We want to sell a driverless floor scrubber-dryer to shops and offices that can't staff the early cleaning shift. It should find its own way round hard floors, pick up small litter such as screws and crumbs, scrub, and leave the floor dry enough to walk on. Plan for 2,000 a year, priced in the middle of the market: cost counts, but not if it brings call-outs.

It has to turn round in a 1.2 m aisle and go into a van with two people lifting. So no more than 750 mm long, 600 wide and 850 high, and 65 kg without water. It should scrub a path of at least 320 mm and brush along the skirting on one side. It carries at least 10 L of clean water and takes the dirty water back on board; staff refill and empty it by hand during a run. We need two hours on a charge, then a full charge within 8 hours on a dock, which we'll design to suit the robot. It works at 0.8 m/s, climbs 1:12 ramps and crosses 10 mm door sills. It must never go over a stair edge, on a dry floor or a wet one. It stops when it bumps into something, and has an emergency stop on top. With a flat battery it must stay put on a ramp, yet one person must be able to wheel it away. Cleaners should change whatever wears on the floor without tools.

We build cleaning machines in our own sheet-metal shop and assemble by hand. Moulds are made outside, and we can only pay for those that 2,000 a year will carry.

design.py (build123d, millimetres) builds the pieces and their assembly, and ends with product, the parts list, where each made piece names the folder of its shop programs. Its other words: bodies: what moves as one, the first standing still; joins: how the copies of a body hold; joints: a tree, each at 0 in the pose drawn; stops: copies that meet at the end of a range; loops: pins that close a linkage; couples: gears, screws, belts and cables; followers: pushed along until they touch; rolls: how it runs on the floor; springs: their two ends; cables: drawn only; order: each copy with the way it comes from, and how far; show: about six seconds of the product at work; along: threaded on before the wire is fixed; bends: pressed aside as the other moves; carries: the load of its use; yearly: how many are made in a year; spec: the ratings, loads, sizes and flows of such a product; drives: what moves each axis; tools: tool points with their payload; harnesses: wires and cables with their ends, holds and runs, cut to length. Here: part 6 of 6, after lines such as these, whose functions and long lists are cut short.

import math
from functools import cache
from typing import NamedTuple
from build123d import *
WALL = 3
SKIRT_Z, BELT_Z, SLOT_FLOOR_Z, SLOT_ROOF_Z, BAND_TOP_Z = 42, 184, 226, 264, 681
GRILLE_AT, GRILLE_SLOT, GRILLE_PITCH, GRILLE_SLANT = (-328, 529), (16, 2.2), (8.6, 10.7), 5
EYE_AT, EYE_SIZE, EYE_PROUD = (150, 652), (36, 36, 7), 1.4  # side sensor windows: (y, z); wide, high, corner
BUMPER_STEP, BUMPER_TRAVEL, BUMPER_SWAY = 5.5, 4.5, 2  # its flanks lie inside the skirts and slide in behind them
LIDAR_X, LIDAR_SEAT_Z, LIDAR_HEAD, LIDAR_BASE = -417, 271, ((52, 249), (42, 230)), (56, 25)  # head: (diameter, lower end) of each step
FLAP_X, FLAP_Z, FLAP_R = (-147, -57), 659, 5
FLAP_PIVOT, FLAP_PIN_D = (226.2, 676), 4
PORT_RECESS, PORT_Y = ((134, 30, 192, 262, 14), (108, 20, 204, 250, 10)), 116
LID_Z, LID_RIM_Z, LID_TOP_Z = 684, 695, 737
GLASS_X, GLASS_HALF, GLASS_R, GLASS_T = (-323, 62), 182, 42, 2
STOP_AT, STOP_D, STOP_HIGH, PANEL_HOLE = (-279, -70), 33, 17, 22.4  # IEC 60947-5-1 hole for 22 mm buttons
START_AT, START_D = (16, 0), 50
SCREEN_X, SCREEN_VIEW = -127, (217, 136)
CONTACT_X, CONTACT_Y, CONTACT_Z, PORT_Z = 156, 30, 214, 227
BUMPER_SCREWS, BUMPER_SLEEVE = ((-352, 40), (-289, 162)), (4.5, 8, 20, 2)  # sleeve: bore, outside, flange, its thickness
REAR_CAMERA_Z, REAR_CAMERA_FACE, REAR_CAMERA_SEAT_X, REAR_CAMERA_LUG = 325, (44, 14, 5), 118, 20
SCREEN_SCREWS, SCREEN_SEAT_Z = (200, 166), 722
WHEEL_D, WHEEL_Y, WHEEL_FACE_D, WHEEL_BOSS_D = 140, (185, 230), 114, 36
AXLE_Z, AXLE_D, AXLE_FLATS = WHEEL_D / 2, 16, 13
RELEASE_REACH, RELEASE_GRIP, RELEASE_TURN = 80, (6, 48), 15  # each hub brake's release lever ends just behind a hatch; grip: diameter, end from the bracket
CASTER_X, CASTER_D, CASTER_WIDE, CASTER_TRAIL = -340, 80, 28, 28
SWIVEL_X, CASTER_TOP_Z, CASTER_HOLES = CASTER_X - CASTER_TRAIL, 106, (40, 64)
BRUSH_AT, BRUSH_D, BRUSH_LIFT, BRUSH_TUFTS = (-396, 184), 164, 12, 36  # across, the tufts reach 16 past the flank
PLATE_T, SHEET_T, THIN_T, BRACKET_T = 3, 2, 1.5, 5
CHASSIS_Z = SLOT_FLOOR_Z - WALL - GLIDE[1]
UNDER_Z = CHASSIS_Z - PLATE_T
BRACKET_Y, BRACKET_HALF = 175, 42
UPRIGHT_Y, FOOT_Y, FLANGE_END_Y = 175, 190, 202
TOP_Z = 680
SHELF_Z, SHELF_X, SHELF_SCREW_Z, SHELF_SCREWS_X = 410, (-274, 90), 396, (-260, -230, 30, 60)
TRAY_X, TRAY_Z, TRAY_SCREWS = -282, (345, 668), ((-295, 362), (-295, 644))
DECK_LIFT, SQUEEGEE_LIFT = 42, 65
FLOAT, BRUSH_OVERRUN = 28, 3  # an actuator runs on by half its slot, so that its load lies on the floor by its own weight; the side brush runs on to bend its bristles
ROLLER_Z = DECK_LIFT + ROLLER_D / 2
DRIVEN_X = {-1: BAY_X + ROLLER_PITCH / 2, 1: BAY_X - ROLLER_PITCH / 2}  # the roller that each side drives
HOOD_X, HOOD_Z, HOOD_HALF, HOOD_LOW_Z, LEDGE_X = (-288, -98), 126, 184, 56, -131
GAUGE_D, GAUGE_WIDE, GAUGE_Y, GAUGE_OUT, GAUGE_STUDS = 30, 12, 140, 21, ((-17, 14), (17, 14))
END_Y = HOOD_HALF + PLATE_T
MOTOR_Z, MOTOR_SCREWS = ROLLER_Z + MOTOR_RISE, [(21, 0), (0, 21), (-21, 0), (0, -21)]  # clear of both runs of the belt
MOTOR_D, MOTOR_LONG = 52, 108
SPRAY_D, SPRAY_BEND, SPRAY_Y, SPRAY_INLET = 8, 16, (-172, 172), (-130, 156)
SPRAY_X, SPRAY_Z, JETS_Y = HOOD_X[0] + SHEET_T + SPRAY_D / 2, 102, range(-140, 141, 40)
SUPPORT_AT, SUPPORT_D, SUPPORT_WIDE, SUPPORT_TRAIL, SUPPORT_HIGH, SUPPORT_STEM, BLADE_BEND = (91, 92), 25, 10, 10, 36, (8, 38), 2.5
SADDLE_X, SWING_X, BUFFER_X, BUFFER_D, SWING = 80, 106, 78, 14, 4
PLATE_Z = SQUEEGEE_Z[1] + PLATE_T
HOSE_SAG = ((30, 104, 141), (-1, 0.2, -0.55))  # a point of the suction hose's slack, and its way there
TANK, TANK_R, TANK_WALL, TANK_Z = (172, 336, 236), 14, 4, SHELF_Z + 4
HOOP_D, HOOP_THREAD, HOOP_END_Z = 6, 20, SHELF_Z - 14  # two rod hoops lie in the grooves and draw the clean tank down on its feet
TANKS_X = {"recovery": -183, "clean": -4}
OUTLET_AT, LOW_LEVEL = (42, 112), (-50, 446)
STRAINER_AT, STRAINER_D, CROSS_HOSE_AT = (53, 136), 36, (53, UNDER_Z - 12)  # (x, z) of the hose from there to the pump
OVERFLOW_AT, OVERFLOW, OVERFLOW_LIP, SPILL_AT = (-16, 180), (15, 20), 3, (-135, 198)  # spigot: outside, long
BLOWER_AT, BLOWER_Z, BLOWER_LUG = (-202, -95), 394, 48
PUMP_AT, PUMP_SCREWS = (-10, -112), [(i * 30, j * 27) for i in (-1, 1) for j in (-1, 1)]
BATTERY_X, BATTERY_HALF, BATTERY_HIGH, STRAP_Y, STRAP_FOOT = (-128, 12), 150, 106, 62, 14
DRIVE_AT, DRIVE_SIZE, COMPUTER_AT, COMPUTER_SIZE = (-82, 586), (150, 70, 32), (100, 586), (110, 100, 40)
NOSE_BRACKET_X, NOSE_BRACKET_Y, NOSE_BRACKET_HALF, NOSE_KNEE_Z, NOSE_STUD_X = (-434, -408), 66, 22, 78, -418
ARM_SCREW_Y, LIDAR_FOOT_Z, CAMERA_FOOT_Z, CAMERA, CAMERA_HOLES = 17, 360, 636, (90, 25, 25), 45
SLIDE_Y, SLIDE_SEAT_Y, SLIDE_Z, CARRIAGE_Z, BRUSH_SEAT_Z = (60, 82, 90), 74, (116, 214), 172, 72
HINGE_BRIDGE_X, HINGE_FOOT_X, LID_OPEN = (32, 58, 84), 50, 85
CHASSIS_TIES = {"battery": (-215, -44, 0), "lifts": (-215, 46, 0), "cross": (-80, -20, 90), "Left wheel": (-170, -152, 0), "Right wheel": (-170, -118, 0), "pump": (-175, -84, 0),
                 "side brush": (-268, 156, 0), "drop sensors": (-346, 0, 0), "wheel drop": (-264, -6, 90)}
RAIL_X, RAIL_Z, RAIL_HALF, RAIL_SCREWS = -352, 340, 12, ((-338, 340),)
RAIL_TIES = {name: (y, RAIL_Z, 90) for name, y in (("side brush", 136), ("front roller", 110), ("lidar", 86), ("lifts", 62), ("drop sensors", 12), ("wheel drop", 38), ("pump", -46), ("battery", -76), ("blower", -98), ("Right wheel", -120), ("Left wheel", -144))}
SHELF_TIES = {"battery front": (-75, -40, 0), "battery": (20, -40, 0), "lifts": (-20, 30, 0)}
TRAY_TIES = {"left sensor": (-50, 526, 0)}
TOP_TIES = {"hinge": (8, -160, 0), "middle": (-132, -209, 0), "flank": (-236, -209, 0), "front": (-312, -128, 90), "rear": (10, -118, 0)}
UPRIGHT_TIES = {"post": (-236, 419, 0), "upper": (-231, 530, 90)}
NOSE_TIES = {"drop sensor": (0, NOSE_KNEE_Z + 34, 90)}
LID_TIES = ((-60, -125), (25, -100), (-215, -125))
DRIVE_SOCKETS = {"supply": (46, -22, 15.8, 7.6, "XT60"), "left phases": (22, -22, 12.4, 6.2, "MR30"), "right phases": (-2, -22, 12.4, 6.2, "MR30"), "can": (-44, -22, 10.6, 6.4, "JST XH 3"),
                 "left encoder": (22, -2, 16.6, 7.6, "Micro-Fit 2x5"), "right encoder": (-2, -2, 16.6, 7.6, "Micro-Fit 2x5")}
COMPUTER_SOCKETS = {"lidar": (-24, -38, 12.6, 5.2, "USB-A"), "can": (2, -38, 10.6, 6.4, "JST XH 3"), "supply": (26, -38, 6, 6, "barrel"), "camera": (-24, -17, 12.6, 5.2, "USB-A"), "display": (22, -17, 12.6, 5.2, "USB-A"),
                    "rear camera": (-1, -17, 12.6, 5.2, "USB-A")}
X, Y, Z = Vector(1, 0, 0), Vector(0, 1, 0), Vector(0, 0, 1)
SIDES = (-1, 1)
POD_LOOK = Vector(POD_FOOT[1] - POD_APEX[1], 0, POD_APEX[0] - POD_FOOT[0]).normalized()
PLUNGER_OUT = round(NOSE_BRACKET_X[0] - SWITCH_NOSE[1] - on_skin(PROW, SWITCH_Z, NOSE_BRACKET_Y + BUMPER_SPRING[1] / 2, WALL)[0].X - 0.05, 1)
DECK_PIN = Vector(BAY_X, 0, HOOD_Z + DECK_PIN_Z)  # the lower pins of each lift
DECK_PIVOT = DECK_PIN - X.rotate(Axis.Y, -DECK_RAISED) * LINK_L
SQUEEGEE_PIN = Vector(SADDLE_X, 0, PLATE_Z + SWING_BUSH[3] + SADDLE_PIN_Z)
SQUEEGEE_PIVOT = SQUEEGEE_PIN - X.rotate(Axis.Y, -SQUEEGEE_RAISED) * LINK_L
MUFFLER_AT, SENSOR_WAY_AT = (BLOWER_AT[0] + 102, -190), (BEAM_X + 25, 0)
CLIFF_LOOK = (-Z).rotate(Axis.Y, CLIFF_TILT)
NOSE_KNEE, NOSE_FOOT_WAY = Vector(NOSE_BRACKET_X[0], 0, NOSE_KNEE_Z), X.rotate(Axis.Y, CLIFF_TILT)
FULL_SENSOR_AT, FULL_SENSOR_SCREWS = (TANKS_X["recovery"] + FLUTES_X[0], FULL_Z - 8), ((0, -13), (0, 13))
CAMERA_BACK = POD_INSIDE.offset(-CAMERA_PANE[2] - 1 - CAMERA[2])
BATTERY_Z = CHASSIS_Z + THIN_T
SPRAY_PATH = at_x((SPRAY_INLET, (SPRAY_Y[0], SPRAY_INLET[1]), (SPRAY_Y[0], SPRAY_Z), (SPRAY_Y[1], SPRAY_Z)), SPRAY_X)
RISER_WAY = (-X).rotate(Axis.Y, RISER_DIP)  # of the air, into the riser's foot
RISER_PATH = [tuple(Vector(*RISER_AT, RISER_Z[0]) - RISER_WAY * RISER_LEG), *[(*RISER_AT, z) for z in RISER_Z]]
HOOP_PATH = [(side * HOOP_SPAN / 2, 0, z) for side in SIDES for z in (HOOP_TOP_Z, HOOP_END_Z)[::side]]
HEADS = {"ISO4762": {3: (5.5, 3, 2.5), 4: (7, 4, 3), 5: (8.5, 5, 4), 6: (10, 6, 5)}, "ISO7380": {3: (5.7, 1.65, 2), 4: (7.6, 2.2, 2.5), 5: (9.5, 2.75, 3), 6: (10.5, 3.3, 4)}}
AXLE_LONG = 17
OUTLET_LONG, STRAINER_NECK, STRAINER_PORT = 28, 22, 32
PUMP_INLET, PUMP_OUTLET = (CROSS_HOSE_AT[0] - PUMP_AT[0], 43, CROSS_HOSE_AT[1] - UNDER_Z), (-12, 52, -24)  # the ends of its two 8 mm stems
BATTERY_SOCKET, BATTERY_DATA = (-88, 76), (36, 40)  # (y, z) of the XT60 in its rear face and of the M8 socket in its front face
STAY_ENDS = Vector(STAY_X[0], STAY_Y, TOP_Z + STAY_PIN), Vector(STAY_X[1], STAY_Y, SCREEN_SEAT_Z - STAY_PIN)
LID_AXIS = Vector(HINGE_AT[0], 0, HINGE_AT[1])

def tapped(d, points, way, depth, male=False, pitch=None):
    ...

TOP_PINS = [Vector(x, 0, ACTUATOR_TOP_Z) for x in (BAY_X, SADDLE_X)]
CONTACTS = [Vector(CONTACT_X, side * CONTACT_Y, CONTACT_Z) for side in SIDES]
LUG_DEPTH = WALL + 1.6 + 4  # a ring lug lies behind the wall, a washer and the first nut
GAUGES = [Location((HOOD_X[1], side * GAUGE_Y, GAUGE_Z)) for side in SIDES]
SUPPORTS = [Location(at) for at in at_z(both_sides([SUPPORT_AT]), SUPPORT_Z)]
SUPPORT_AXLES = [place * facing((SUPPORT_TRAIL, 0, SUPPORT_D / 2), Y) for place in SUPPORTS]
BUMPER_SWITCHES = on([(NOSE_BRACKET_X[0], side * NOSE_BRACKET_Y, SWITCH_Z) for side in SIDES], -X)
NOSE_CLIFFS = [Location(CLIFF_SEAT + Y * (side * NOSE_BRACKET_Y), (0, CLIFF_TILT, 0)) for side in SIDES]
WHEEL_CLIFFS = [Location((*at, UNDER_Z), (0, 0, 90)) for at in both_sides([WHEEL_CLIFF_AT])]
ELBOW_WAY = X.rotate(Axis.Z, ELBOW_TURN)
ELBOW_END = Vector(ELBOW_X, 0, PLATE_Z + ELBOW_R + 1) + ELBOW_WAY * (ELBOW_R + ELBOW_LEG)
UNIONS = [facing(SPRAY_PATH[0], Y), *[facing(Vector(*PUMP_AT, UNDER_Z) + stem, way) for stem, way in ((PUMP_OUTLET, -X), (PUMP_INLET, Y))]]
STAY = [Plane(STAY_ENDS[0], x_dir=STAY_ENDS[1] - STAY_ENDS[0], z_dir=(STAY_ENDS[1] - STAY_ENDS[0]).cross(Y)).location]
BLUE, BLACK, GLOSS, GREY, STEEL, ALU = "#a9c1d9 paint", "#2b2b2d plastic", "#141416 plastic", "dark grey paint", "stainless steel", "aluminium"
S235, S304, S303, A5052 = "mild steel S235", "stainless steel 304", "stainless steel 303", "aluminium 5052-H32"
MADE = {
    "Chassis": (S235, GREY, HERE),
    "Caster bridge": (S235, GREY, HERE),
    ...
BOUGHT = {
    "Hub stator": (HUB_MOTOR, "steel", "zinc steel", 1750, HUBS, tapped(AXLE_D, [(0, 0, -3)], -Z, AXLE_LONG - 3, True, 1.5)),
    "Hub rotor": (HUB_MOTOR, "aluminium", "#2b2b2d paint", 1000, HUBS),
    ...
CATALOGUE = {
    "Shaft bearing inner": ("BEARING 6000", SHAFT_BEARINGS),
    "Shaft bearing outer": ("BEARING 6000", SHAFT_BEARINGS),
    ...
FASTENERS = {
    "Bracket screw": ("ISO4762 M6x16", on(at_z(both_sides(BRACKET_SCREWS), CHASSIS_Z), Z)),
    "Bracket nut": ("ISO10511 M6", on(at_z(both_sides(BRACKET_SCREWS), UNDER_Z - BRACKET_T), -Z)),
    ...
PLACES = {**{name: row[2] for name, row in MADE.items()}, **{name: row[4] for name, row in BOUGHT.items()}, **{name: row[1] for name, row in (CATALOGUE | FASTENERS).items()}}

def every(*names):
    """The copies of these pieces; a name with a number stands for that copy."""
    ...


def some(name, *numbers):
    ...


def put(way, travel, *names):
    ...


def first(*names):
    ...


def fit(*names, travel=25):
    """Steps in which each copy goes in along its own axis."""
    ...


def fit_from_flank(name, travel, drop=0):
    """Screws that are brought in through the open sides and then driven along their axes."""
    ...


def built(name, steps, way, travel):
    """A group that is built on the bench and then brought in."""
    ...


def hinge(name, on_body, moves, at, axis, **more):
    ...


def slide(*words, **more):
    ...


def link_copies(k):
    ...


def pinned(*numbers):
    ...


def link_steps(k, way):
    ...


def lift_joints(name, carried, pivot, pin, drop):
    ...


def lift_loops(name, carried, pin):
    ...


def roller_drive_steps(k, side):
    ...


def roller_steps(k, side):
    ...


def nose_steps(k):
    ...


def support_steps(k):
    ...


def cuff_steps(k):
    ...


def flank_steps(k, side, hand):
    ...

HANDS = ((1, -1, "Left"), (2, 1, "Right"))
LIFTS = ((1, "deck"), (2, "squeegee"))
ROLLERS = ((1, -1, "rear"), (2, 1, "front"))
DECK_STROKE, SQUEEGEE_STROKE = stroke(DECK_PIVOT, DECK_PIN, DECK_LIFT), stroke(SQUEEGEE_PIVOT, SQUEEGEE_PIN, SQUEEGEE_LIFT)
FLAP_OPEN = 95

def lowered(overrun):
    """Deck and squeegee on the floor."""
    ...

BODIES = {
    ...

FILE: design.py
    "recovery tank": every("Recovery tank", "Tank cover", "Cover gasket", "Float valve", "Pipe cuff-2"),
    "bumper": ["Bumper-1"],
    **{f"{hand.lower()} plunger": [f"Switch plunger-{k}"] for k, _, hand in HANDS},
    **{f"{hand.lower()} gauge wheel": [f"Gauge wheel-{k}"] for k, _, hand in HANDS},
    "stay tube": ["Stay tube-1"],
    "stay rod": ["Stay rod-1"],
    **{f"{hand.lower()} flap": [f"Flap-{k}"] for k, _, hand in HANDS},
}

JOINTS = [
    *[hinge(f"{hand.lower()} wheel", "frame", f"{hand.lower()} wheel", (0, side * sum(WHEEL_Y) / 2, AXLE_Z), -Y) for _, side, hand in HANDS],
    *[hinge(f"{hand.lower()} brake release", "frame", f"{hand.lower()} brake lever", (0, side * (BRACKET_Y + 4.5), AXLE_Z), side * Y, range=[0, RELEASE_TURN], holds_by=[f"Hub stator-{k}", f"Brake lever-{k}"]) for k, side, hand in HANDS],
    hinge("caster swivel", "frame", "caster fork", (SWIVEL_X, 0, CASTER_TOP_Z - 13), Z),
    hinge("caster wheel", "caster fork", "caster wheel", (CASTER_X, 0, CASTER_D / 2), -Y),
    slide("side brush lift", "frame", "brush carriage", (SWIVEL_X, SLIDE_Y[1], CARRIAGE_Z), -Z, range=[0, BRUSH_LIFT + BRUSH_OVERRUN]),
    hinge("side brush", "brush carriage", "side brush", (*BRUSH_AT, BRUSH_SEAT_Z), Z),
    *lift_joints("deck", "deck", DECK_PIVOT, DECK_PIN, DECK_LIFT),
    *[hinge(f"{which} roller", "deck", f"{which} roller", (DRIVEN_X[side], side * END_Y, ROLLER_Z), -side * Y) for _, side, which in ROLLERS],
    *[hinge(f"{which} roller motor", "deck", f"{which} motor shaft", (DRIVEN_X[side], side * HOOD_HALF, MOTOR_Z), -side * Y) for _, side, which in ROLLERS],
    *lift_joints("squeegee", "squeegee saddle", SQUEEGEE_PIVOT, SQUEEGEE_PIN, SQUEEGEE_LIFT),
    hinge("squeegee swing", "squeegee saddle", "squeegee", (SWING_X, 0, PLATE_Z), Z, range=[-SWING, SWING], after={"squeegee lift": SQUEEGEE_STROKE, "squeegee float.slide": 0}),
    *[hinge(f"{hand.lower()} support swivel", "squeegee", f"{hand.lower()} support fork", SUPPORTS[k - 1].position + Z * (SUPPORT_HIGH - 6.5), Z) for k, _, hand in HANDS],
    *[hinge(f"{hand.lower()} support wheel", f"{hand.lower()} support fork", f"{hand.lower()} support wheel", SUPPORT_AXLES[k - 1].position, -Y) for k, _, hand in HANDS],
    hinge("lid", "frame", "lid", LID_AXIS, Y, range=[0, LID_OPEN], holds_by=["Fixed hinge leaf-1", "Lid hinge leaf-1"]),
    hinge("stay pivot", "frame", "stay tube", STAY_ENDS[0], Y),
    slide("recovery tank", "frame", "recovery tank", (TANKS_X["recovery"], 0, TOP_Z - 1), Z, range=[0, TOP_Z - SHELF_Z + 10], comes_out=True, holds_by="hand", after={"lid": LID_OPEN}),
    slide("bumper", "frame", "bumper", (BUMPER_SCREWS[0][0], 0, SLOT_FLOOR_Z - WALL / 2), X, range=[0, BUMPER_TRAVEL]),
    *[slide(f"{hand.lower()} bumper switch", "frame", f"{hand.lower()} plunger", BUMPER_SWITCHES[k - 1].position, X, range=[0, BUMPER_TRAVEL + 1]) for k, _, hand in HANDS],
    *[hinge(f"{hand.lower()} gauge wheel", "deck", f"{hand.lower()} gauge wheel", GAUGES[k - 1].position + X * GAUGE_OUT, -Y) for k, _, hand in HANDS],
    slide("stay", "stay tube", "stay rod", STAY_ENDS[1] - STAY[0].x_axis.direction * 25, STAY[0].x_axis.direction),
    *[hinge(f"{hand.lower()} flap", "frame", f"{hand.lower()} flap", (sum(FLAP_X) / 2, side * FLAP_PIVOT[0], FLAP_PIVOT[1]), side * X, range=[0, FLAP_OPEN], holds_by="hand") for _, side, hand in HANDS],
]


def joined(how, host, *names):
    return [[copy, host, how] for copy in every(*names)]


JOINS = [
    *joined("weld", "Chassis-1", "Caster bridge", "Cross member", "Exhaust scoop", "Deck hanger", "Squeegee hanger", "Actuator post"), ["Cross member-1", "Caster bridge-1", "weld"],  # MIG fillets
    *joined("weld", "Chassis-1", "Caster brace"), *joined("weld", "Cross member-1", "Caster brace"),  # MIG fillets on their inner sides, broken at the tie slots
    *joined("weld", "Deck hood-1", "Deck saddle", "Throw ramp", "Spray bar"),  # TIG stitches
    ["Suction elbow-1", "Squeegee plate-1", "weld"], ["Riser flange-1", "Suction riser-1", "weld"],  # TIG, all round
    *joined("press", "Chassis-1", "Foot nut", "Chassis nut", "Nose stud", "Pump stud", *some("Drop sensor stud", 5, 6, 7, 8)), *joined("press", "Hinge bridge-1", "Hinge stud", "Bridge nut"),
    *[[f"Drop sensor stud-{n}", f"Nose bracket-{k}", "press"] for k in (1, 2) for n in (2 * k - 1, 2 * k)], *joined("press", "Hinge plate-1", "Leaf nut"),
    *[join for k, _, hand in HANDS for join in joined("press", f"{hand} end plate-1", *some("End plate nut", *range(4 * k - 3, 4 * k + 1))) + joined("press", f"{hand} front upright-1", f"Liner nut-{k}")],
    *joined("press", "Caster bridge-1", "Caster nut", "Slide nut"), *joined("press", "Deck hood-1", "Hood nut", "Curtain nut", "Gauge stud"), *joined("press", "Tank shelf-1", "Shelf nut"), *joined("press", "Cable rail-1", "Rail nut"),
    *joined("press", "Electronics tray-1", "Tray nut", "Board standoff"), *joined("press", "Top deck-1", "Top deck nut", "Cover nut", "Tail standoff"),
    *[join for k in range(1, 5) for join in joined("press", *link_copies(k))],
    *[[f"Shaft bearing inner-{n}", f"Stub shaft-{k}", "press"] for k in (1, 2) for n in (k, k + 2)],  # the outer rings are shut in between housing and end plate
    *[[f"Idler bearing outer-{k}", f"Roller-{k}", "snap"] for k in (1, 2)],
    ["Side brush-1", "Side brush shaft-1", "snap"],  # the hub's clip springs into the shaft's groove; a pull by hand undoes it
    ["Swing bush-1", "Squeegee saddle-1", "press"], ["Spray bar plug-1", "Spray bar-1", "press"],
    *joined("glue", "Blade holder-1", "Squeegee bolt", "Holder bolt"),
    *joined("snap", "Debris tray-1", "Left end plate", "Deck hood"),  # ramped detents on spring tongues, between the ledge's ends and the end plates; a pull of 10 N undoes them
    *joined("press", "Pipe cuff-1", "Standpipe", "Blower"), *joined("press", "Pipe cuff-2", "Recovery tank", "Float valve"),
    *joined("glue", "Tank shelf-1", "Tank foot", "Port seal"), *joined("glue", "Battery-1", "Battery pad"), *joined("glue", "Chassis-1", "Muffler seal", "Glide pad"), *joined("glue", "Top deck-1", "Lid buffer"),
    *joined("press", "Fill well-1", "Tank gasket", "Filler cap"), ["Cover gasket-1", "Tank cover-1", "press"], ["Tank cover-1", "Recovery tank-1", "snap"],
    *joined("snap", "Clean tank-1", "Vent plug", "Fitting grommet"),
    ["Level switch-1", "Fitting grommet-1", "press"], ["Tank outlet-1", "Clean tank-1", "weld"],  # spin-welded
    *[join for k, pipe in ((1, "Suction elbow-1"), (2, "Suction riser-1")) for join in ([f"Hose cuff-{k}", pipe, "press"], [f"Hose clip-{k}", f"Hose cuff-{k}", "clamp"])],
    ["Spray union-1", "Spray bar-1", "press"], *joined("press", "Pump-1", "Spray union-2", "Spray union-3"),
    *joined("snap", "Chassis-1", "Chassis grommet", "Sensor grommet"), *joined("snap", "Top deck-1", "Top deck grommet"),
    *joined("snap", "Chassis-1", "Panel grommet"), *[[f"{hand} side panel-1", f"Panel grommet-{n}", "press"] for k, _, hand in HANDS for n in (2 * k - 1, 2 * k)],
    *joined("glue", "Front panel-1", "Camera window", "Left sensor window", "Right sensor window"), *joined("glue", "Rear band-1", "Left tail lens", "Right tail lens"), *joined("glue", "Lid-1", "Top glass", "Tie mount"),
    ["Display-1", "Top glass-1", "glue"],
    *[[f"Hatch magnet-{n}", f"{hand} hatch-1", "glue"] for k, _, hand in HANDS for n in (3 * k - 2, 3 * k - 1, 3 * k)], *joined("magnet", "Chassis-1", "Hatch magnet"),
    *[[f"Screw tab-{n}", f"{hand} side band-1", "press"] for k, _, hand in HANDS for n in (2 * k - 1, 2 * k)],
]

ORDER = [
    first("Chassis"), *fit("Foot nut", "Chassis nut", travel=10), put(Z, 15, "Nose stud", "Pump stud", *some("Drop sensor stud", 5, 6, 7, 8)),
    put(Z, 20, "Actuator post"), put(-Z, 20, "Cross member"), put(-Z, 20, "Caster brace"), put(-Z, 20, "Exhaust scoop", "Deck hanger", "Squeegee hanger"),
    *built("bridge", [first("Caster bridge"), *fit("Caster nut", "Slide nut")], -Z, 20),
    put(-Z, 15, "Chassis grommet", "Sensor grommet"), put(Z, 15, "Muffler seal", "Glide pad"), put(-Z, 40, "Overflow outlet", "Strainer"), *fit("Panel nut-2", "Panel nut-5", travel=35),
    put(-Z, 20, "Wheel bracket"), *fit("Bracket screw", "Bracket nut"),
    *[put(side * Y, 80, f"Hub stator-{k}", f"Hub rotor-{k}", f"Tyre-{k}", f"Brake lever-{k}") for k, side, _ in HANDS], *fit("Axle nut"),
    put(-Z, 20, "Caster plate", "Caster fork", "Caster wheel"), *fit("Caster screw", travel=14),
    put(Y, 30, "Brush slide", "Brush carriage"), *fit("Slide screw"),
    *built("side brush drive", [first("Side brush arm"), put(Z, 30, "Side brush motor", "Side brush shaft"), *fit("Brush motor screw")], -Z, 130), *fit("Carriage screw"),
    put(-Z, 20, "Drop sensor-3", "Drop sensor-4"), *fit(*some("Drop sensor nut", 5, 6, 7, 8)), *nose_steps(1), *nose_steps(2), *fit("Nose nut", travel=12),
    *link_steps(2, X), *link_steps(1, X), *link_steps(4, -Z), *link_steps(3, -Z),
    *built("riser", [first("Suction riser"), put(Z, 420, "Riser flange")], -Z, 420), *fit("Riser screw"), *cuff_steps(2),
    put(Z, 220, "Actuator body-1", "Actuator rod-1"), put(Z, 220, "Actuator body-2", "Actuator rod-2"), put(-Y, 60, "Actuator pin"), put(-X, 14, "Pin clip-9", "Pin clip-10"),
    *built("brush deck", [first("Deck hood"), *fit("Hood nut", "Curtain nut"), put(-Y, 380, "Spray bar"), put(-Z, 80, "Throw ramp"), put(Z, 20, "Deck saddle"), put(Y, 20, "Spray bar plug", "Spray union-1"),
                          put(-X, 10, "Deck curtain"), put(-X, 10, "Curtain strip"), *fit("Curtain screw"),
                          put(-X, 15, "Gauge stud"), *[put(X, 15, f"Gauge fork-{k}", f"Gauge wheel-{k}") for k in (1, 2)], *fit("Gauge nut"),
                          *[step for k, side, hand in HANDS for step in built(f"{hand} end", [first(f"{hand} end plate"), *fit(*some("End plate nut", *range(4 * k - 3, 4 * k + 1)))], side * Y, 20)], *fit("Hood screw"),
                          *roller_drive_steps(1, -1), *roller_drive_steps(2, 1), *roller_steps(1, -1), *roller_steps(2, 1), put(-Y, 440, "Debris tray")], -Z, 180),
    *[{"put": [f"Link pin-{k}"], "path": [[0, -104, 0], [-40, 0, rise], [-60, 0, 0], [0, 0, -185]]} for k, rise in ((3, 18), (4, 0))], put(-X, 14, *some("Pin clip", 3, 4)),
    *built("squeegee mount", [first("Squeegee plate"), put(Z, 20, "Suction elbow"), *cuff_steps(1), put(Z, 15, "Swing buffer"), *fit("Buffer nut"), {"group": "saddle", "steps": [first("Squeegee saddle"), put(-Z, 10, "Swing bush")]},
                              {"put": ["@saddle"], "path": [[0, 0, 10], [-80, 0, 0]]},
                              put(Z, 15, "Swing sleeve"), *fit("Swing screw", "Swing stop screw", "Swing nut", travel=22), *support_steps(1), *support_steps(2)], -Z, 120),
    *pinned(7, 8),
    *built("squeegee", [first("Squeegee carrier"), *built("blades", [first("Blade holder"), put(-X, 8, "Front blade"), put(X, 8, "Rear blade"), *[put(side * Y, 8, f"End blade-{k}") for k, side, _ in HANDS]], -Z, 65),
                        *fit("Holder bolt", "Squeegee bolt", travel=80), *fit("Holder nut", travel=14)], -Z, 40), *fit("Hand nut", travel=14),
    *built("pump", [first("Pump"), *fit("Spray union-2", "Spray union-3")], -Z, 20), *fit("Pump nut"),
    *[put(side * Y, 15, *some("Panel grommet", 2 * k - 1, 2 * k)) for k, side, _ in HANDS],
    put(Z, 180, "Battery tray"), put(Z, 180, "Battery"), put(Z, 70, "Battery pad"), put(Z, 120, "Battery strap"), *fit("Strap screw"),
    *[step for (k, side, hand), name in zip(HANDS, ("Speaker", "Fan")) for step in built(f"{hand} upright", [first(f"{hand} front upright"), *fit(f"Liner nut-{k}"), put(side * Y, 20, name), *fit(*some("Fan screw", 2 * k - 1, 2 * k))], Z, 30)],
    put(Z, 30, "Left rear upright", "Right rear upright"), *fit_from_flank("Foot screw", 25),
    *built("shelf", [first("Tank shelf"), *fit("Shelf nut"), put(Z, 10, "Tank foot"), *built("blower", [first("Blower"), put(Z, 25, "Blower mount", "Pipe cuff-1"), put(Z, 25, "Standpipe")], -Z, 220), *fit("Blower screw"),
                     *built("clean", [first("Clean tank"), put(-Z, 15, "Tank outlet"), put(Z, 12, "Vent plug"), put(Y, 12, "Fitting grommet"), put(Y, 65, "Level switch")], Z, 40),
                     put(Z, 290, "Tank hoop"), *fit("Hoop nut")], Z, 460), *fit("Shelf screw"),
    put(Z, 15, "Port seal"),
    *built("electronics", [first("Electronics tray"), *fit("Tray nut"), put(X, 12, "Board standoff"), put(-X, 30, "Power board", "Controller board", "Wheel servo drive", "Computer"), *fit("Board screw", "Unit screw")], Z, 350), *fit("Tray screw"),
    put(-X, 60, "Range sensor"), put(-Y, 20, "Full sensor"), *fit("Sensor screw"),
    put(-X, 200, "Slot liner"), *fit("Liner screw"), put(-X, 220, "Bumper"), *[{"put": every(name), "path": [[0, 0, 60], [-170, 0, 0]]} for name in ("Bumper sleeve", "Bumper screw")], put(-Z, 30, "Side brush"),
    {"group": "lidar", "steps": [first("Lidar arm"), put(-Z, 10, "Lidar"), *fit("Lidar screw")]}, {"put": ["@lidar"], "path": [[0, 0, 6], [-160, 0, 0]]}, *fit("Arm screw-1", "Arm screw-2"),
    *built("camera", [first("Camera arm"), put(POD_LOOK, 10, "Camera"), *fit("Camera screw")], -X, 130), *fit("Arm screw-3", "Arm screw-4"),
    *built("rail", [first("Cable rail"), *fit("Rail nut")], -X, 120), *fit("Rail screw"),
    *built("top", [first("Top deck"), *fit("Top deck nut", "Cover nut", travel=10), put(-X, 12, "Tail standoff"), put(X, 15, "Tail light board"), *fit("Tail board screw"), put(Z, 12, "Top deck grommet", "Lid buffer"),
                   *built("well", [first("Fill well"), put(-Z, 20, "Tank gasket"), put(Z, 15, "Filler cap")], Z, 30), *fit("Fill well screw"),
                   *built("recovery", [first("Recovery tank"), *built("shut-off", [first("Float valve"), put(-Z, 20, "Pipe cuff-2")], Z, 100), *built("cover", [first("Tank cover"), put(-Z, 25, "Cover gasket")], Z, 30)], Z, 290),
                   *built("lid", [first("Lid"), put(Z, 10, "Top glass"), put(Z, 40, "Stop button", "Start button"), *fit("Panel nut-3", "Panel nut-4", travel=50), put(-Z, 55, "Display"), *fit("Display screw"),
                                  put(-Z, 55, "Tie mount"), put(-Z, 55, "Stay foot", "Stay tube", "Stay rod", "Stay head"),
                                  *built("hinges", [first("Hinge bridge"), *fit("Bridge nut", travel=10), put(-Z, 15, "Hinge stud"),
                                                    *[put(Z, 20, f"Fixed hinge leaf-{k}", f"Lid hinge leaf-{k}") for k in (1, 2)], *fit("Hinge nut"),
                                                    *built("hinge plate", [first("Hinge plate"), *fit("Leaf nut", travel=10)], Z, 20), *fit("Leaf screw", travel=55)], -Z, 50),
                                  *fit("Lid screw", "Hinge plate screw", travel=55)], Z, 40),
                   *fit("Stay screw", "Bridge screw")], Z, 290), *fit_from_flank("Top deck screw", 45),
    put(-X, 160, "Front shell"),
    *built("visor", [first("Front panel"), put(X, 40, "Camera window"), put(-X, 20, "Left sensor window", "Right sensor window")], -X, 160), *fit_from_flank("Front shell screw", 170, 30),
    {"put": ["Rear skirt-1"], "path": [[12, 0, 0], [0, 0, 45], [150, 0, 0]]},
    *[{"put": [f"Rear skirt screw-{k}"], "path": [[-100, 0, 0], [0, 0, -20], [0, side * 80, 0]]} for k, side, _ in HANDS],
    *built("tail band", [first("Rear band"), put(X, 40, "Left tail lens", "Right tail lens")], X, 100),
    *built("tail", [first("Rear shell"), put(X, 45, "Main switch", "Charging contact"), put(-X, 25, "Rear camera"), *fit("Rear camera screw"), *fit("Panel nut-1", travel=40),
                    *fit("Contact washer", "Contact nut-1", "Contact nut-2"), *fit("Contact nut-3", "Contact nut-4")], X, 150),
    *fit_from_flank("Rear shell screw", 120, 30),
    *flank_steps(*HANDS[0]), *flank_steps(*HANDS[1]),
]


# ================================================================ wiring and hoses
# Supply rails
#   VBAT     25.9 V 25 A  battery > main switch > power board J1 > F1 30 A; the charging contacts feed it through F6 10 A and a 15 A diode (8 A)
#   VMOT     25.9 V 24 A  relays K1 and K2 in series; their coils and the precharge run through the stop button, so the button cuts the next three rails.
#                         They close on a charged rail only, and the controller tries each for a welded contact at every start
#   VDRIVE   25.9 V 12 A  F2 15 A > wheel servo drive > both hub motors, their encoders and their brakes, which hold when this rail is dead (harnesses Left wheel, Right wheel)
#                         A lever on each hub frees its brake by hand; its switch (BRAKE_SET) then locks the drive out
#   VBLOWER  25.9 V  8 A  F4 10 A > blower, with its speed and tacho lines (Blower)
#   VBRUSH   25.9 V  7 A  F3 10 A > controller: a fuse, switch and shunt for each roller (7 A) and the side brush (3 A); pump and valve (2 A); bridges for the three lifts (Side brush, Front roller, Pump, Lifts)
#   VLOG     25.9 V  2 A  F5 3 A > relay coils, fan, tail lights; 5 V and 3.3 V on the controller for sensors, bumper switches, potentiometers, buttons and speaker
#   +12V     12 V  1.3 A  LM2596 > computer, whose USB ports feed lidar, both cameras and display
def power(ref):
    return {"board": "Power board-1", "ref": ref, "keyed": "numbered sleeve and lead length"}


def controller(ref):
    return {**power(ref), "board": "Controller board-1"}


def end_on(copy, by, at, out, **more):
    return {"on": copy, "by": by, "at": list(Vector(at)), "out": list(out), **more}


def socket_of(copy, centre, size, sockets, name):
    u, v, *_, plug = sockets[name]
    return end_on(copy, plug, (TRAY_X - size[2], centre[0] - u, centre[1] + v), -X, row=[0, -1, 0], keyed="numbered sleeve")


def drive(name):
    return socket_of("Wheel servo drive-1", DRIVE_AT, DRIVE_SIZE, DRIVE_SOCKETS, name)


def computer(name):
    return socket_of("Computer-1", COMPUTER_AT, COMPUTER_SIZE, COMPUTER_SOCKETS, name)


def tie(copy, plane, spot, off):
    """A cable tie through two slots; off: from the plate's face to the bundle's middle."""
    u, v, turn = spot
    return {"tie": copy, "at": list(plane.from_local_coords((u, v, off))), "along": list(plane.y_dir if turn else plane.x_dir)}


def on_rail(name, off):
    return tie("Cable rail-1", Plane.YZ.offset(RAIL_X + SHEET_T * (off > 0)), RAIL_TIES[name], off)


def on_chassis(name, off):
    return tie("Chassis-1", Plane.XY.offset(CHASSIS_Z if off > 0 else UNDER_Z), CHASSIS_TIES[name], off)


def under_shelf(name, off):
    return tie("Tank shelf-1", Plane.XY.offset(SHELF_Z - THIN_T), SHELF_TIES[name], -off)


def on_top_deck(name, off):
    return tie("Top deck-1", Plane.XY.offset(TOP_Z - SHEET_T * (off < 0)), TOP_TIES[name], off)


def in_lid(k, off):
    return tie(f"Tie mount-{k}", Plane.XY.offset(LID_TOP_Z - GLASS_T - WALL - 4.5), (*LID_TIES[k - 1], 0), -off)


def wires(a, b, size, amps, cores, first_pin=1):
    """Single wires, pin to pin in turn; cores: "net colour, net colour"."""
    return [[net, f"{a}.{first_pin + k}", f"{b}.{k + 1}", f"{size} {colour}", amps] for k, (net, colour) in enumerate(map(str.split, cores.split(",")))]


def cable(a, b, kind, amps, cores, first_pin=1):
    return {"kind": kind, "from": a, "to": b, "cores": [[net, str(first_pin + k), str(k + 1), colour, amps] for k, (net, colour) in enumerate(map(str.split, cores.split(",")))]}


def usb(a, b, amps):
    return {"kind": "USB cable", "d": 3.8, "from": a, "to": b, "amps": amps}


def run(*via, cover=None):
    via = [list(stop) if isinstance(stop, tuple) else stop for stop in via]
    return {"via": via, "cover": cover} if cover else via


def harness(name, ends, holds, runs, wires=(), cables=(), after="Rail screw-2"):
    return {"name": name, "after": after, "ends": ends, "holds": holds, "runs": runs, "wires": list(wires), "cables": list(cables)}


def hose(name, kind, d, a, b, *way, after="Rail screw-2"):
    return harness(name, {"a": end_on(a[0], "fitting", *a[1:]), "b": end_on(b[0], "fitting", *b[1:])}, {}, [run("a", *way, "b")], cables=[{"kind": kind, "d": d, "from": "a", "to": "b"}], after=after)


def union_mouth(k):
    way = UNIONS[k - 1].z_axis.direction
    return f"Spray union-{k}", UNIONS[k - 1].position + way * 18, way


def lift_cores(name):
    return f"{name}_A red, {name}_B black, +3V3A white, {name}_POS blue, GND yellow"


def sensor_cable(a, b, net):
    return cable(a, b, "3x0.14 cable", 0.05, f"+5V brown, {net} black, GND blue")


def wheel_harness(k, side, hand, holds, *way):
    """A hub motor's two cables leave through its axle; their housings go on after the bracket and the nut."""
    plugs = {what: drive(f"{hand.lower()} {what}") | {"fitted_in_place": True} for what in ("phases", "encoder")}
    y = RAIL_TIES[f"{hand} wheel"][0] + 22
    return harness(f"{hand} wheel", {"motor": end_on(f"Hub stator-{k}", "lead", (0, side * (BRACKET_Y - AXLE_LONG), AXLE_Z), -side * Y), **plugs},
                   {**holds, "floor": on_chassis(f"{hand} wheel", -5.6), "rail": on_rail(f"{hand} wheel", 5.6)},
                   [run("motor", *way, "rail", cover="braid"), run("rail", 255, (-362, y, 490), "phases"), run("rail", 290, (-376, y, 510), "encoder")],
                   cables=[cable("motor", "phases", "3x1 cable", 6, "U yellow, V green, W blue"),
                           cable("motor", "encoder", "10x0.14 screened cable", 0.3, "+5V red, GND black, A white, B grey, HALL_U yellow, HALL_V green, HALL_W blue, BRAKE_P brown, BRAKE_N violet, BRAKE_SET pink", 4)])


CAN_CORES, SUPPLY_CORES = "CANH yellow, CANL green, GND black", "GND black, {} red"
MOTOR_LEAD_Y = HOOD_HALF - MOTOR_LONG + 14
SWITCH_X = PORT_RECESS[1][0] - 24

HARNESSES = [
    harness("Battery",
            {"pack": end_on("Battery-1", "XT60", (BATTERY_X[1], BATTERY_SOCKET[0], BATTERY_Z + BATTERY_SOCKET[1]), X, row=[0, 1, 0]), "inlet": power("J1"), "charge": power("J7"),
             "switch": end_on("Main switch-1", "ferrule", (SWITCH_X, -PORT_Y, PORT_Z + 10.5), Z, row=[1, 0, 0], pitch=10),
             **{name: end_on(f"Charging contact-{k}", "ring M8", CONTACTS[k - 1] - X * LUG_DEPTH, Vector(0, -side, 0.5).normalized(), row=[-1, 0, 0]) for k, side, name in ((1, -1, "minus"), (2, 1, "plus"))}},
            {"rail": on_rail("battery", 5.2), "floor": on_chassis("battery", 5.2), "shelf front": under_shelf("battery front", 5.2), "shelf": under_shelf("battery", 5.2)},
            [run("inlet", 77, "rail"), run("charge", 95, "rail"), run("rail", 210, (-310, -56, 255), "floor", cover="braid"), run("floor", 250, (-158, -40, 290), (-130, -38, 365), "shelf front", cover="braid"),
             run("shelf front", 96, "shelf", cover="braid"),
             run("shelf", 170, (62, -66, 365), (66, -84, 320), "pack"), run("shelf", 220, (66, -60, 360), (92, -100, 300), "switch"),
             run("shelf", 275, (70, -42, 360), (112, -38, 270), (135, -10, 236), "minus"), run("shelf", 275, (72, -40, 362), (114, -20, 290), (128, 6, 240), "plus")],
            [["GND", "pack.1", "inlet.1", "AWG12 silicone black", 25], ["VPACK", "pack.2", "switch.1", "AWG12 silicone red", 25], ["VBAT", "switch.2", "inlet.2", "AWG12 silicone red", 25],
             ["GND", "minus.1", "charge.1", "AWG16 silicone black", 8], ["CHARGE", "plus.1", "charge.2", "AWG16 silicone orange", 8]]),
    wheel_harness(1, -1, "Left", {}, 270, (-30, -116, 95), (-76, -132, 170), "floor", 260, (-262, -124, 224), (-310, -128, 282)),
    wheel_harness(2, 1, "Right", {"cross": on_chassis("cross", -5.6)}, 280, (-20, 90, 80), (-66, 48, 150), "cross", 160, "floor", 255, (-266, -108, 224), (-312, -112, 282)),
    harness("Blower", {"board": power("J4"), "blower": end_on("Blower-1", "lead", (BLOWER_AT[0] - 40, BLOWER_AT[1], BLOWER_Z - 104), -X)}, {"rail": on_rail("blower", 3)},
            [run("board", 175, (-336, -146, 440), "rail", cover="sleeve"), run("rail", 135, "blower", cover="sleeve")],
            wires("board", "blower", "AWG16 silicone", 8, "VBLOWER red, GND black") + [[net, f"board.{pin}", f"blower.{pin}", f"AWG22 {colour}", 0.01] for pin, net, colour in ((3, "BLOWER_PWM", "blue"), (4, "BLOWER_TACHO", "yellow"))]),
    harness("Side brush",
            {"switch": controller("J3"), "bridge": controller("J4"), "motor": end_on("Side brush motor-1", "lead", (*BRUSH_AT, BRUSH_SEAT_Z + 82), Z),
             "slide": end_on("Brush slide-1", "lead", (SWIVEL_X + 15, SLIDE_Y[0] + 8, SLIDE_Z[1] - 12), X)},
            {"floor": on_chassis("side brush", -2.8), "rail": on_rail("side brush", 2.8)},
            [run("switch", 85, "rail"), run("bridge", 90, "rail"), run("rail", 245, (-300, 130, 280), (-256, 122, 222), (-232, 138, 208), "floor", cover="sleeve"),
             run("floor", 165, (-360, 152, 204), "motor", cover="sleeve"), run("floor", 135, (-316, 112, 208), "slide", cover="sleeve")],
            wires("switch", "motor", "AWG22 flex", 0.7, "SIDE_FEED red, SIDE black") + wires("bridge", "slide", "AWG24 flex", 0.2, lift_cores("SLIDE"))),
    harness("Front roller", {"board": controller("J5"), "motor": end_on("Roller motor-2", "lead", (DRIVEN_X[1] + MOTOR_D / 2, MOTOR_LEAD_Y, MOTOR_Z), X)}, {"rail": on_rail("front roller", 2.8)},
            [run("board", 85, "rail"), run("rail", 290, (-296, 98, 262), (-256, 92, 206), (-206, 90, 190), "motor", cover="sleeve")], wires("board", "motor", "AWG18 flex", 2.6, "FRONT_FEED red, FRONT black")),
    harness("Pump",
            {"roller": controller("J8"), "board": controller("J9"), "motor": end_on("Roller motor-1", "lead", (DRIVEN_X[-1] - MOTOR_D / 2, -MOTOR_LEAD_Y, MOTOR_Z), -X),
             "pump": end_on("Pump-1", "lead", (PUMP_AT[0] - 45, PUMP_AT[1] + 10, UNDER_Z + PUMP_OUTLET[2]), -X)},
            {"floor": on_chassis("pump", -2.4), "rail": on_rail("pump", 3.4)},
            [run("roller", 135, (-335, 0, 390), "rail"), run("board", 115, "rail"), run("rail", 285, (-300, -76, 262), (-270, -92, 195), "motor", cover="sleeve"),
             run("rail", 255, (-305, -62, 262), (-260, -76, 218), "floor", cover="sleeve"), run("floor", 130, "pump", cover="sleeve")],
            wires("roller", "motor", "AWG18 flex", 2.6, "REAR_FEED red, REAR black") + wires("board", "pump", "AWG22 flex", 0.5, "WATER_FEED red, PUMP black, WATER_FEED orange, VALVE blue")),
    harness("Lifts",
            {"deck bridge": controller("J6"), "squeegee bridge": controller("J7"), "can": controller("J12"), "deck": end_on("Actuator body-1", "lead", TOP_PINS[0] + (38, 18, -90), Y),
             "squeegee": end_on("Actuator body-2", "lead", TOP_PINS[1] + (-38, 19, -26), Y), "pack": end_on("Battery-1", "M8 3", (BATTERY_X[0], BATTERY_DATA[0], BATTERY_Z + BATTERY_DATA[1]), -X),
             "port": computer("rear camera"), "camera": end_on("Rear camera-1", "USB-C", (REAR_CAMERA_SEAT_X - 2, 30, REAR_CAMERA_Z), Y, row=[0, 0, 1])},
            {"rail": on_rail("lifts", 5.5), "floor": on_chassis("lifts", 5.5), "shelf": under_shelf("lifts", 3.8)},
            [run("deck bridge", 90, "rail"), run("squeegee bridge", 85, "rail"), run("can", 135, "rail"), run("rail", 205, (-310, 52, 255), "floor", cover="braid"), run("floor", 140, (-172, 70, 250), "deck"),
             run("floor", 115, (-190, 56, 245), (-200, 44, 268), "pack"), run("floor", 300, (-150, 58, 290), (-115, 32, 362), "shelf"), run("shelf", 125, (32, 52, 385), "squeegee"),
             run("port", 270, (-390, 86, 510), "rail"), run("shelf", 235, (50, 70, 384), (96, 96, 340), "camera")],
            wires("can", "pack", "AWG24", 0.05, CAN_CORES), [usb("port", "camera", 0.4), *[cable(f"{name} bridge", name, "5x0.25 cable", 0.7, lift_cores(name.upper())) for name in ("deck", "squeegee")]]),
    harness("Drop sensors",
            {"Left plug": controller("J14"), "Right plug": controller("J13"), "bumper": controller("J25"),
             **{hand: end_on(f"Drop sensor-{k}", "lead", NOSE_CLIFFS[k - 1].position + CLIFF_LOOK * 6 - NOSE_FOOT_WAY * 9, -NOSE_FOOT_WAY) for k, _, hand in HANDS},
             **{f"{hand} switch": end_on(f"Bumper switch-{k}", "lead", BUMPER_SWITCHES[k - 1].position + (18, -side * 8, 0), -side * Y) for k, side, hand in HANDS}},
            {"floor": on_chassis("drop sensors", -4), "rail": on_rail("drop sensors", 4),
             **{f"{hand} leg": tie(f"Nose bracket-{k}", Plane((NOSE_BRACKET_X[0], side * NOSE_BRACKET_Y, 0), x_dir=Y, z_dir=X), NOSE_TIES["drop sensor"], -2) for k, side, hand in HANDS}},
            [run("Left plug", 135, "rail"), run("Right plug", 140, "rail"), run("bumper", 135, "rail"), run("rail", 185, (-326, 36, 300), (-310, 4, 228), "floor"),
             *[way for _, side, hand in HANDS for way in (run("floor", 180, (-410, side * 24, 195), (-440, side * 40, 150), f"{hand} leg"), run(f"{hand} leg", 46, hand), run("floor", 125, f"{hand} switch", cover="sleeve"))]],
            wires("bumper", "Left switch", "AWG24", 0.01, "BUMP_LEFT white, GND black") + wires("bumper", "Right switch", "AWG24", 0.01, "BUMP_RIGHT grey, GND black", 3),
            [sensor_cable(f"{hand} plug", hand, f"DROP_{hand.upper()}") for _, _, hand in HANDS]),
    harness("Wheel drop sensors",
            {"Left plug": controller("J24"), "Right plug": controller("J23"), **{hand: end_on(f"Drop sensor-{k + 2}", "lead", WHEEL_CLIFFS[k - 1].position - (0, side * 9, 11), -side * Y) for k, side, hand in HANDS}},
            {"rail": on_rail("wheel drop", 3.5), "cross": on_chassis("wheel drop", 2)},
            [run("Left plug", 150, "rail"), run("Right plug", 150, "rail"), run("rail", 175, (-320, 44, 280), "cross"),
             run("cross", 215, (-282, -70, 234), (-288, -116, 212), "Left"), run("rail", 265, (-312, 66, 270), (-288, 108, 216), "Right")],
            cables=[sensor_cable(f"{hand} plug", hand, f"WHEEL_DROP_{hand.upper()}") for _, _, hand in HANDS]),
    harness("Left sensor and speaker",
            {"input": controller("J16"), "amplifier": controller("J21"), "sensor": end_on("Range sensor-1", "lead", (-350, -165, EYE_AT[1] - 11), -Z),
             "speaker": end_on("Speaker-1", "lead", (GRILLE_AT[0], -UPRIGHT_Y - SHEET_T, GRILLE_AT[1]), Y)},
            {"tray": tie("Electronics tray-1", Plane.YZ.offset(TRAY_X), TRAY_TIES["left sensor"], -2.8)},
            [run("input", 135, (-316, 20, 522), "tray"), run("amplifier", 115, (-310, 10, 518), "tray"), run("tray", 235, (-318, -150, 538), "sensor"), run("tray", 145, "speaker", cover="twisted")],
            wires("amplifier", "speaker", "AWG24", 0.4, "SPEAKER_P red, SPEAKER_N black"), [sensor_cable("input", "sensor", "RANGE_LEFT")]),
    harness("Right sensor", {"input": controller("J15"), "sensor": end_on("Range sensor-2", "lead", (-350, 150, EYE_AT[1] - 11), -Z)}, {}, [run("input", 175, "sensor")], cables=[sensor_cable("input", "sensor", "RANGE_RIGHT")]),
    harness("Fan", {"board": controller("J19"), "fan": end_on("Fan-1", "lead", (GRILLE_AT[0], UPRIGHT_Y + SHEET_T + 1, GRILLE_AT[1]), -Y)}, {}, [run("board", 80, "fan", cover="twisted")], wires("board", "fan", "AWG24", 0.05, "VLOG red, FAN black")),
    harness("Drive supply", {"board": power("J2"), "drive": drive("supply")}, {}, [run("board", 110, (-348, -132, 525), "drive")], wires("board", "drive", "AWG14 silicone", 12, SUPPLY_CORES.format("VDRIVE"))),
    harness("Brush supply", {"from": power("J3"), "to": controller("J1")}, {}, [run("from", 145, (-334, -66, 452), "to", cover="twisted")], wires("from", "to", "AWG16 silicone", 7, SUPPLY_CORES.format("VBRUSH"))),
    harness("Board link", {"from": power("J6"), "to": controller("J2")}, {}, [run("from", 65, (-322, -36, 474), "to")],
            wires("from", "to", "AWG22", 0.5, "VLOG red, GND black, ENABLE orange, VSENSE white, STOP violet, BLOWER_PWM blue, BLOWER_TACHO yellow, PRECHARGE brown, MID_SENSE grey, MOT_SENSE green")),
    harness("Computer supply", {"board": power("J5"), "jack": computer("supply")}, {}, [run("board", 195, (-356, 10, 520), "jack", cover="twisted")], wires("board", "jack", "AWG20", 1.3, "+12V yellow, GND black")),
    harness("Computer CAN", {"board": controller("J10"), "unit": computer("can")}, {}, [run("board", 90, (-340, 99, 520), "unit", cover="twisted")], wires("board", "unit", "AWG24", 0.05, CAN_CORES)),
    harness("Drive CAN", {"board": controller("J11"), "unit": drive("can")}, {}, [run("board", 100, (-332, -22, 532), "unit", cover="twisted")], wires("board", "unit", "AWG24", 0.05, CAN_CORES)),
    harness("Lidar", {"port": computer("lidar"), "lidar": end_on("Lidar-1", "lead", (LIDAR_X + 12, LIDAR_BASE[0] / 2, LIDAR_SEAT_Z + 14), Y)}, {"rail": on_rail("lidar", -2)},
            [run("port", 240, (-378, 116, 500), "rail"), run("rail", 110, "lidar")], cables=[usb("port", "lidar", 0.4)]),
    harness("Camera", {"port": computer("camera"), "camera": end_on("Camera-1", "lead", CAMERA_BACK.origin + POD_LOOK * 4 + Y * (CAMERA[0] / 2), Y)}, {},
            [run("port", 160, (-384, 112, 615), "camera")], cables=[usb("port", "camera", 0.4)]),
    harness("Levels", {"board": controller("J17") | {"fitted_in_place": True}, "clean": end_on("Level switch-1", "lead", (LOW_LEVEL[0], TANK[1] / 2 + 14, LOW_LEVEL[1]), Y),
                       "recovery": end_on("Full sensor-1", "lead", (FULL_SENSOR_AT[0], UPRIGHT_Y, FULL_SENSOR_AT[1]), Y)},
            {name: tie("Right front upright-1", Plane.XZ.offset(-UPRIGHT_Y - SHEET_T), spot, -2.2) for name, spot in UPRIGHT_TIES.items()},
            [run("board", 170, (-338, 170, 430), (-312, 186, 420), "post", cover="sleeve"), run("post", 135, (-208, 184, 450), "upper", cover="sleeve"), run("upper", 135, "recovery", cover="sleeve"), run("post", 210, (-90, 200, 432), "clean", cover="sleeve")],
            wires("board", "clean", "AWG24", 0.01, "LEVEL_LOW blue, GND black") + wires("board", "recovery", "AWG24", 0.01, "LEVEL_FULL brown, GND black, +5V red", 3)),

    harness("Lid",
            {**{name: plug | {"after": "Top deck screw-4"} for name, plug in (("relay", power("J8")), ("input", controller("J18")), ("lights", controller("J20")), ("port", computer("display")))},
             "tail": {"board": "Tail light board-1", "ref": "J1"},
             "stop": end_on("Stop button-1", "lead", (STOP_AT[0], STOP_AT[1] - 10, LID_TOP_Z - 22), -Y), "start": end_on("Start button-1", "lead", (START_AT[0], START_AT[1] - 10, LID_TOP_Z - 18), -Y),
             "display": end_on("Display-1", "USB-C", (SCREEN_X, -SCREEN_VIEW[1] / 2 - 5, SCREEN_SEAT_Z + 1), -Y, row=[1, 0, 0])},
            {"lid nose": in_lid(3, 2), "rear": on_top_deck("rear", -1.8), "lid front": in_lid(1, 3.2), "lid rear": in_lid(2, 3.6), "hinge": on_top_deck("hinge", 3.6), **{name: on_top_deck(name, -4) for name in ("middle", "flank", "front")}},
            [run("stop", 90, "lid nose", cover="sleeve"), run("lid nose", 160, "lid front", cover="sleeve"), run("display", 85, "lid front"), run("lid front", 95, "lid rear"), run("start", 120, (-8, -70, 720), "lid rear"),
             run("lid rear", 175, (76, -130, 705), "hinge", cover="braid"), run("hinge", 160, (-50, -164, 678), "middle", cover="braid"), run("tail", 80, "rear", cover="sleeve"), run("rear", 185, "middle", cover="sleeve"),
             run("middle", 110, "flank", cover="braid"), run("flank", 150, (-308, -190, 671), "front", cover="braid"),
             run("front", 255, (-330, -76, 620), (-345, -62, 530), "relay", cover="sleeve"), run("front", 275, (-318, -60, 634), (-326, 10, 570), "input", cover="twisted"),
             run("front", 265, (-322, -64, 632), (-326, 0, 570), "lights", cover="twisted"), run("front", 280, (-340, -70, 630), (-384, 30, 585), "port")],
            wires("relay", "stop", "AWG24 flex", 0.1, "VLOG red, COIL orange, STOP violet, GND black") + wires("input", "start", "AWG24 flex", 0.01, "START green, GND black")
            + wires("lights", "tail", "AWG24", 0.04, "TAIL_LEFT white, VLOG red, TAIL_RIGHT grey"), [usb("port", "display", 0.8)], after="Bridge screw-3"),
    hose("Tank hose", "PU hose, 10 outside, 7 bore", 10, ("Tank outlet-1", (*OUTLET_AT, TANK_Z - OUTLET_LONG), -Z), ("Strainer-1", (*STRAINER_AT, UNDER_Z + STRAINER_NECK), Z), 149),
    hose("Feed hose", "PU hose 8x5", 8, ("Strainer-1", (STRAINER_AT[0], STRAINER_AT[1] - STRAINER_PORT, CROSS_HOSE_AT[1]), -Y), union_mouth(3), 156),
    hose("Spray hose", "PU hose 8x5", 8, union_mouth(2), union_mouth(1), 290, (-180, -54, 185), (-255, -58, 160)),
    hose("Overflow hose", "PVC hose, 14 bore", 18, ("Fill well-1", (*OVERFLOW_AT, TOP_Z - OVERFLOW[1]), -Z), ("Overflow outlet-1", (*SPILL_AT, UNDER_Z + 32), Z), 465, (-20, 192, 440), after="Top deck screw-4"),
]

SUCTION_HOSE = [
    {"d": 31, "finish": "black rubber", "through": [
        ["squeegee", list(ELBOW_END), list(ELBOW_WAY)],
        ["squeegee lower link", list(HOSE_SAG[0]), list(Vector(HOSE_SAG[1]).normalized())],  # it hangs free beside the link, and sinks as the link does
        ["frame", list(RISER_PATH[0]), list(RISER_WAY)]]},
]

PIECES = {
    **{name: {"folder": name.lower().replace(" ", "_"), "material": material, "finish": finish} for name, (material, finish, _) in MADE.items()},
    **{name: {"bought": sold_as, "material": material, "finish": finish, "grams": grams, **({"threads": threads[0]} if threads else {})} for name, (sold_as, material, finish, grams, _, *threads) in BOUGHT.items()},
    **{name: {"bought": size + " A2 with locking patch" * (size.split()[0] in (*HEADS, "ISO4026"))} for name, (size, _) in (CATALOGUE | FASTENERS).items()},
}
PIECES["Idler thumb screw"] |= {"material": S304, "finish": STEEL, "grams": 7, "threads": tapped(4, [(0, 0, 0)], -Z, 8, True)}
PIECES["Tank hoop"]["threads"] = tapped(HOOP_D, HOOP_PATH[::3], Z, HOOP_THREAD, True)
PIECES["Liner screw"]["finish"] = "blackened steel"
for name in ("Hood nut", "Curtain nut", "End plate nut", "Gauge stud"):
    PIECES[name] |= {"material": "stainless steel 420", "finish": STEEL}

product = {
    "name": "Autonomous commercial floor scrubber robot",
    "yearly": 2000,
    "pieces": PIECES,
    "bodies": BODIES,
    "joins": JOINS,
    "joints": JOINTS,
    "loops": lift_loops("deck", "deck", DECK_PIN) + lift_loops("squeegee", "squeegee saddle", SQUEEGEE_PIN) + [{"between": ["stay rod", "lid"], "at": list(STAY_ENDS[1]), "axis": [0, 1, 0]}],
    "couples": [{"follows": f"{which} roller", "drive": f"{which} roller motor", "between": [f"Pulley-{k}", f"Motor pulley-{k}"], "belt": f"Belt-{k}"} for k, _, which in ROLLERS],
    "stops": [{"joint": "lid", "at": 0, "between": ["Lid-1", "Lid buffer-1"]}, {"joint": "lid", "at": LID_OPEN, "between": ["Stay rod-1", "Stay tube-1"]},
              *[{"joint": f"{name} float.slide", "at": end, "between": [f"Actuator pin-{k}", f"Actuator post-{2 * k}"]} for k, name in LIFTS for end in (0, FLOAT)],
              *[{"joint": "squeegee swing", "at": side * SWING, "between": ["Swing stop screw-1", "Squeegee saddle-1"]} for side in SIDES],
              *[{"joint": f"{hand.lower()} flap", "at": FLAP_OPEN, "between": [f"Flap-{k}", "Lid-1"]} for k, _, hand in HANDS],
              *[{"joint": "bumper", "at": end, "between": ["Bumper-1", "Bumper sleeve-1"]} for end in (0, BUMPER_TRAVEL)], {"joint": "recovery tank", "at": 0, "between": ["Recovery tank-1", "Tank shelf-1"]}],
    "springs": [{"copy": f"Bumper spring-{k}", "from": ["frame", list(place.position)], "to": ["bumper", list(place.position - X * PLUNGER_OUT)]} for k, place in enumerate(PLACES["Bumper spring"], 1)],
    "followers": [{"joint": f"{hand.lower()} bumper switch", "between": [f"Switch plunger-{k}", "Bumper-1"], "toward": -1} for k, _, hand in HANDS],
    "bends": [["Swing buffer-1", "Squeegee saddle-1"]],
    "rolls": {"along": [-1, 0, 0], "wheels": [["left wheel", "Tyre-1"], ["right wheel", "Tyre-2"], ["caster wheel", "Caster wheel-1"]]},
    "drives": [
        *[{"joint": f"{hand.lower()} wheel", "by": [f"Hub stator-{k}", f"Hub rotor-{k}"], "rated": 5.5, "peak": 16, "speed": 1200, "brake": True} for k, _, hand in HANDS],
        *[{"joint": f"{which} roller motor", "by": [f"Roller motor-{k}", f"Roller motor shaft-{k}"], "rated": 0.6, "peak": 1.5, "speed": 5160} for k, _, which in ROLLERS],
        *[{"joint": f"{name} lift", "by": [f"Actuator body-{k}", f"Actuator rod-{k}"], "rated": 400, "peak": 500, "speed": 10, "brake": True} for k, name in LIFTS],
        {"joint": "side brush", "by": ["Side brush motor-1", "Side brush shaft-1"], "rated": 0.8, "peak": 2, "speed": 900},
        {"joint": "side brush lift", "by": ["Brush slide-1", "Brush carriage-1"], "rated": 60, "peak": 80, "speed": 10, "brake": True},
    ],
    "tools": [{"on": "Clean tank-1", "at": [TANKS_X["clean"], 0, TANK_Z + TANK[2] / 2], "payload_kg": 12}],  # the water
    "harnesses": HARNESSES,
    "cables": SUCTION_HOSE,
    "order": ORDER,
    "carries": [{"on": ["Clean tank-1"], "newtons": 120}],
    "show": [
        {"move": {**lowered(0), "side brush lift": BRUSH_LIFT}, "seconds": 1},
        {"move": lowered(FLOAT / 2), "seconds": 0.2},
        {"light": True, "move": {"roll": 700, "side brush": 1800, "front roller motor": 7200, "rear roller motor": 7200, "squeegee swing": SWING}, "seconds": 2.5, "steady": True},
        {"move": {"squeegee swing": 0, **lowered(0)}, "seconds": 0.3},
        {"move": {**lowered(0), "deck lift": 0, "squeegee lift": 0, "side brush lift": 0}, "seconds": 0.8},
        {"move": {"lid": LID_OPEN}, "seconds": 1},
        {"move": {"lid": 0}, "seconds": 0.8},
    ],
    "spec": {"grams": 58000, "size": [648, 516, 754], "volts": 25.9, "watts": 290, "run_hours": 2,
             "flows": [{"of": "air", "bar": 0.1, "in": list(Vector(RISER_PATH[0]) + RISER_WAY * 3), "out": [*MUFFLER_AT, CHASSIS_Z + 12], "bore": 16},  # 0.1 bar under the room's pressure
                       {"of": "water", "bar": 1, "in": list(Vector(SPRAY_PATH[0]) - Y * 2), "out": [SPRAY_X, JETS_Y[-1], SPRAY_Z - SPRAY_D / 2 + 0.5], "bore": 1}]},
}
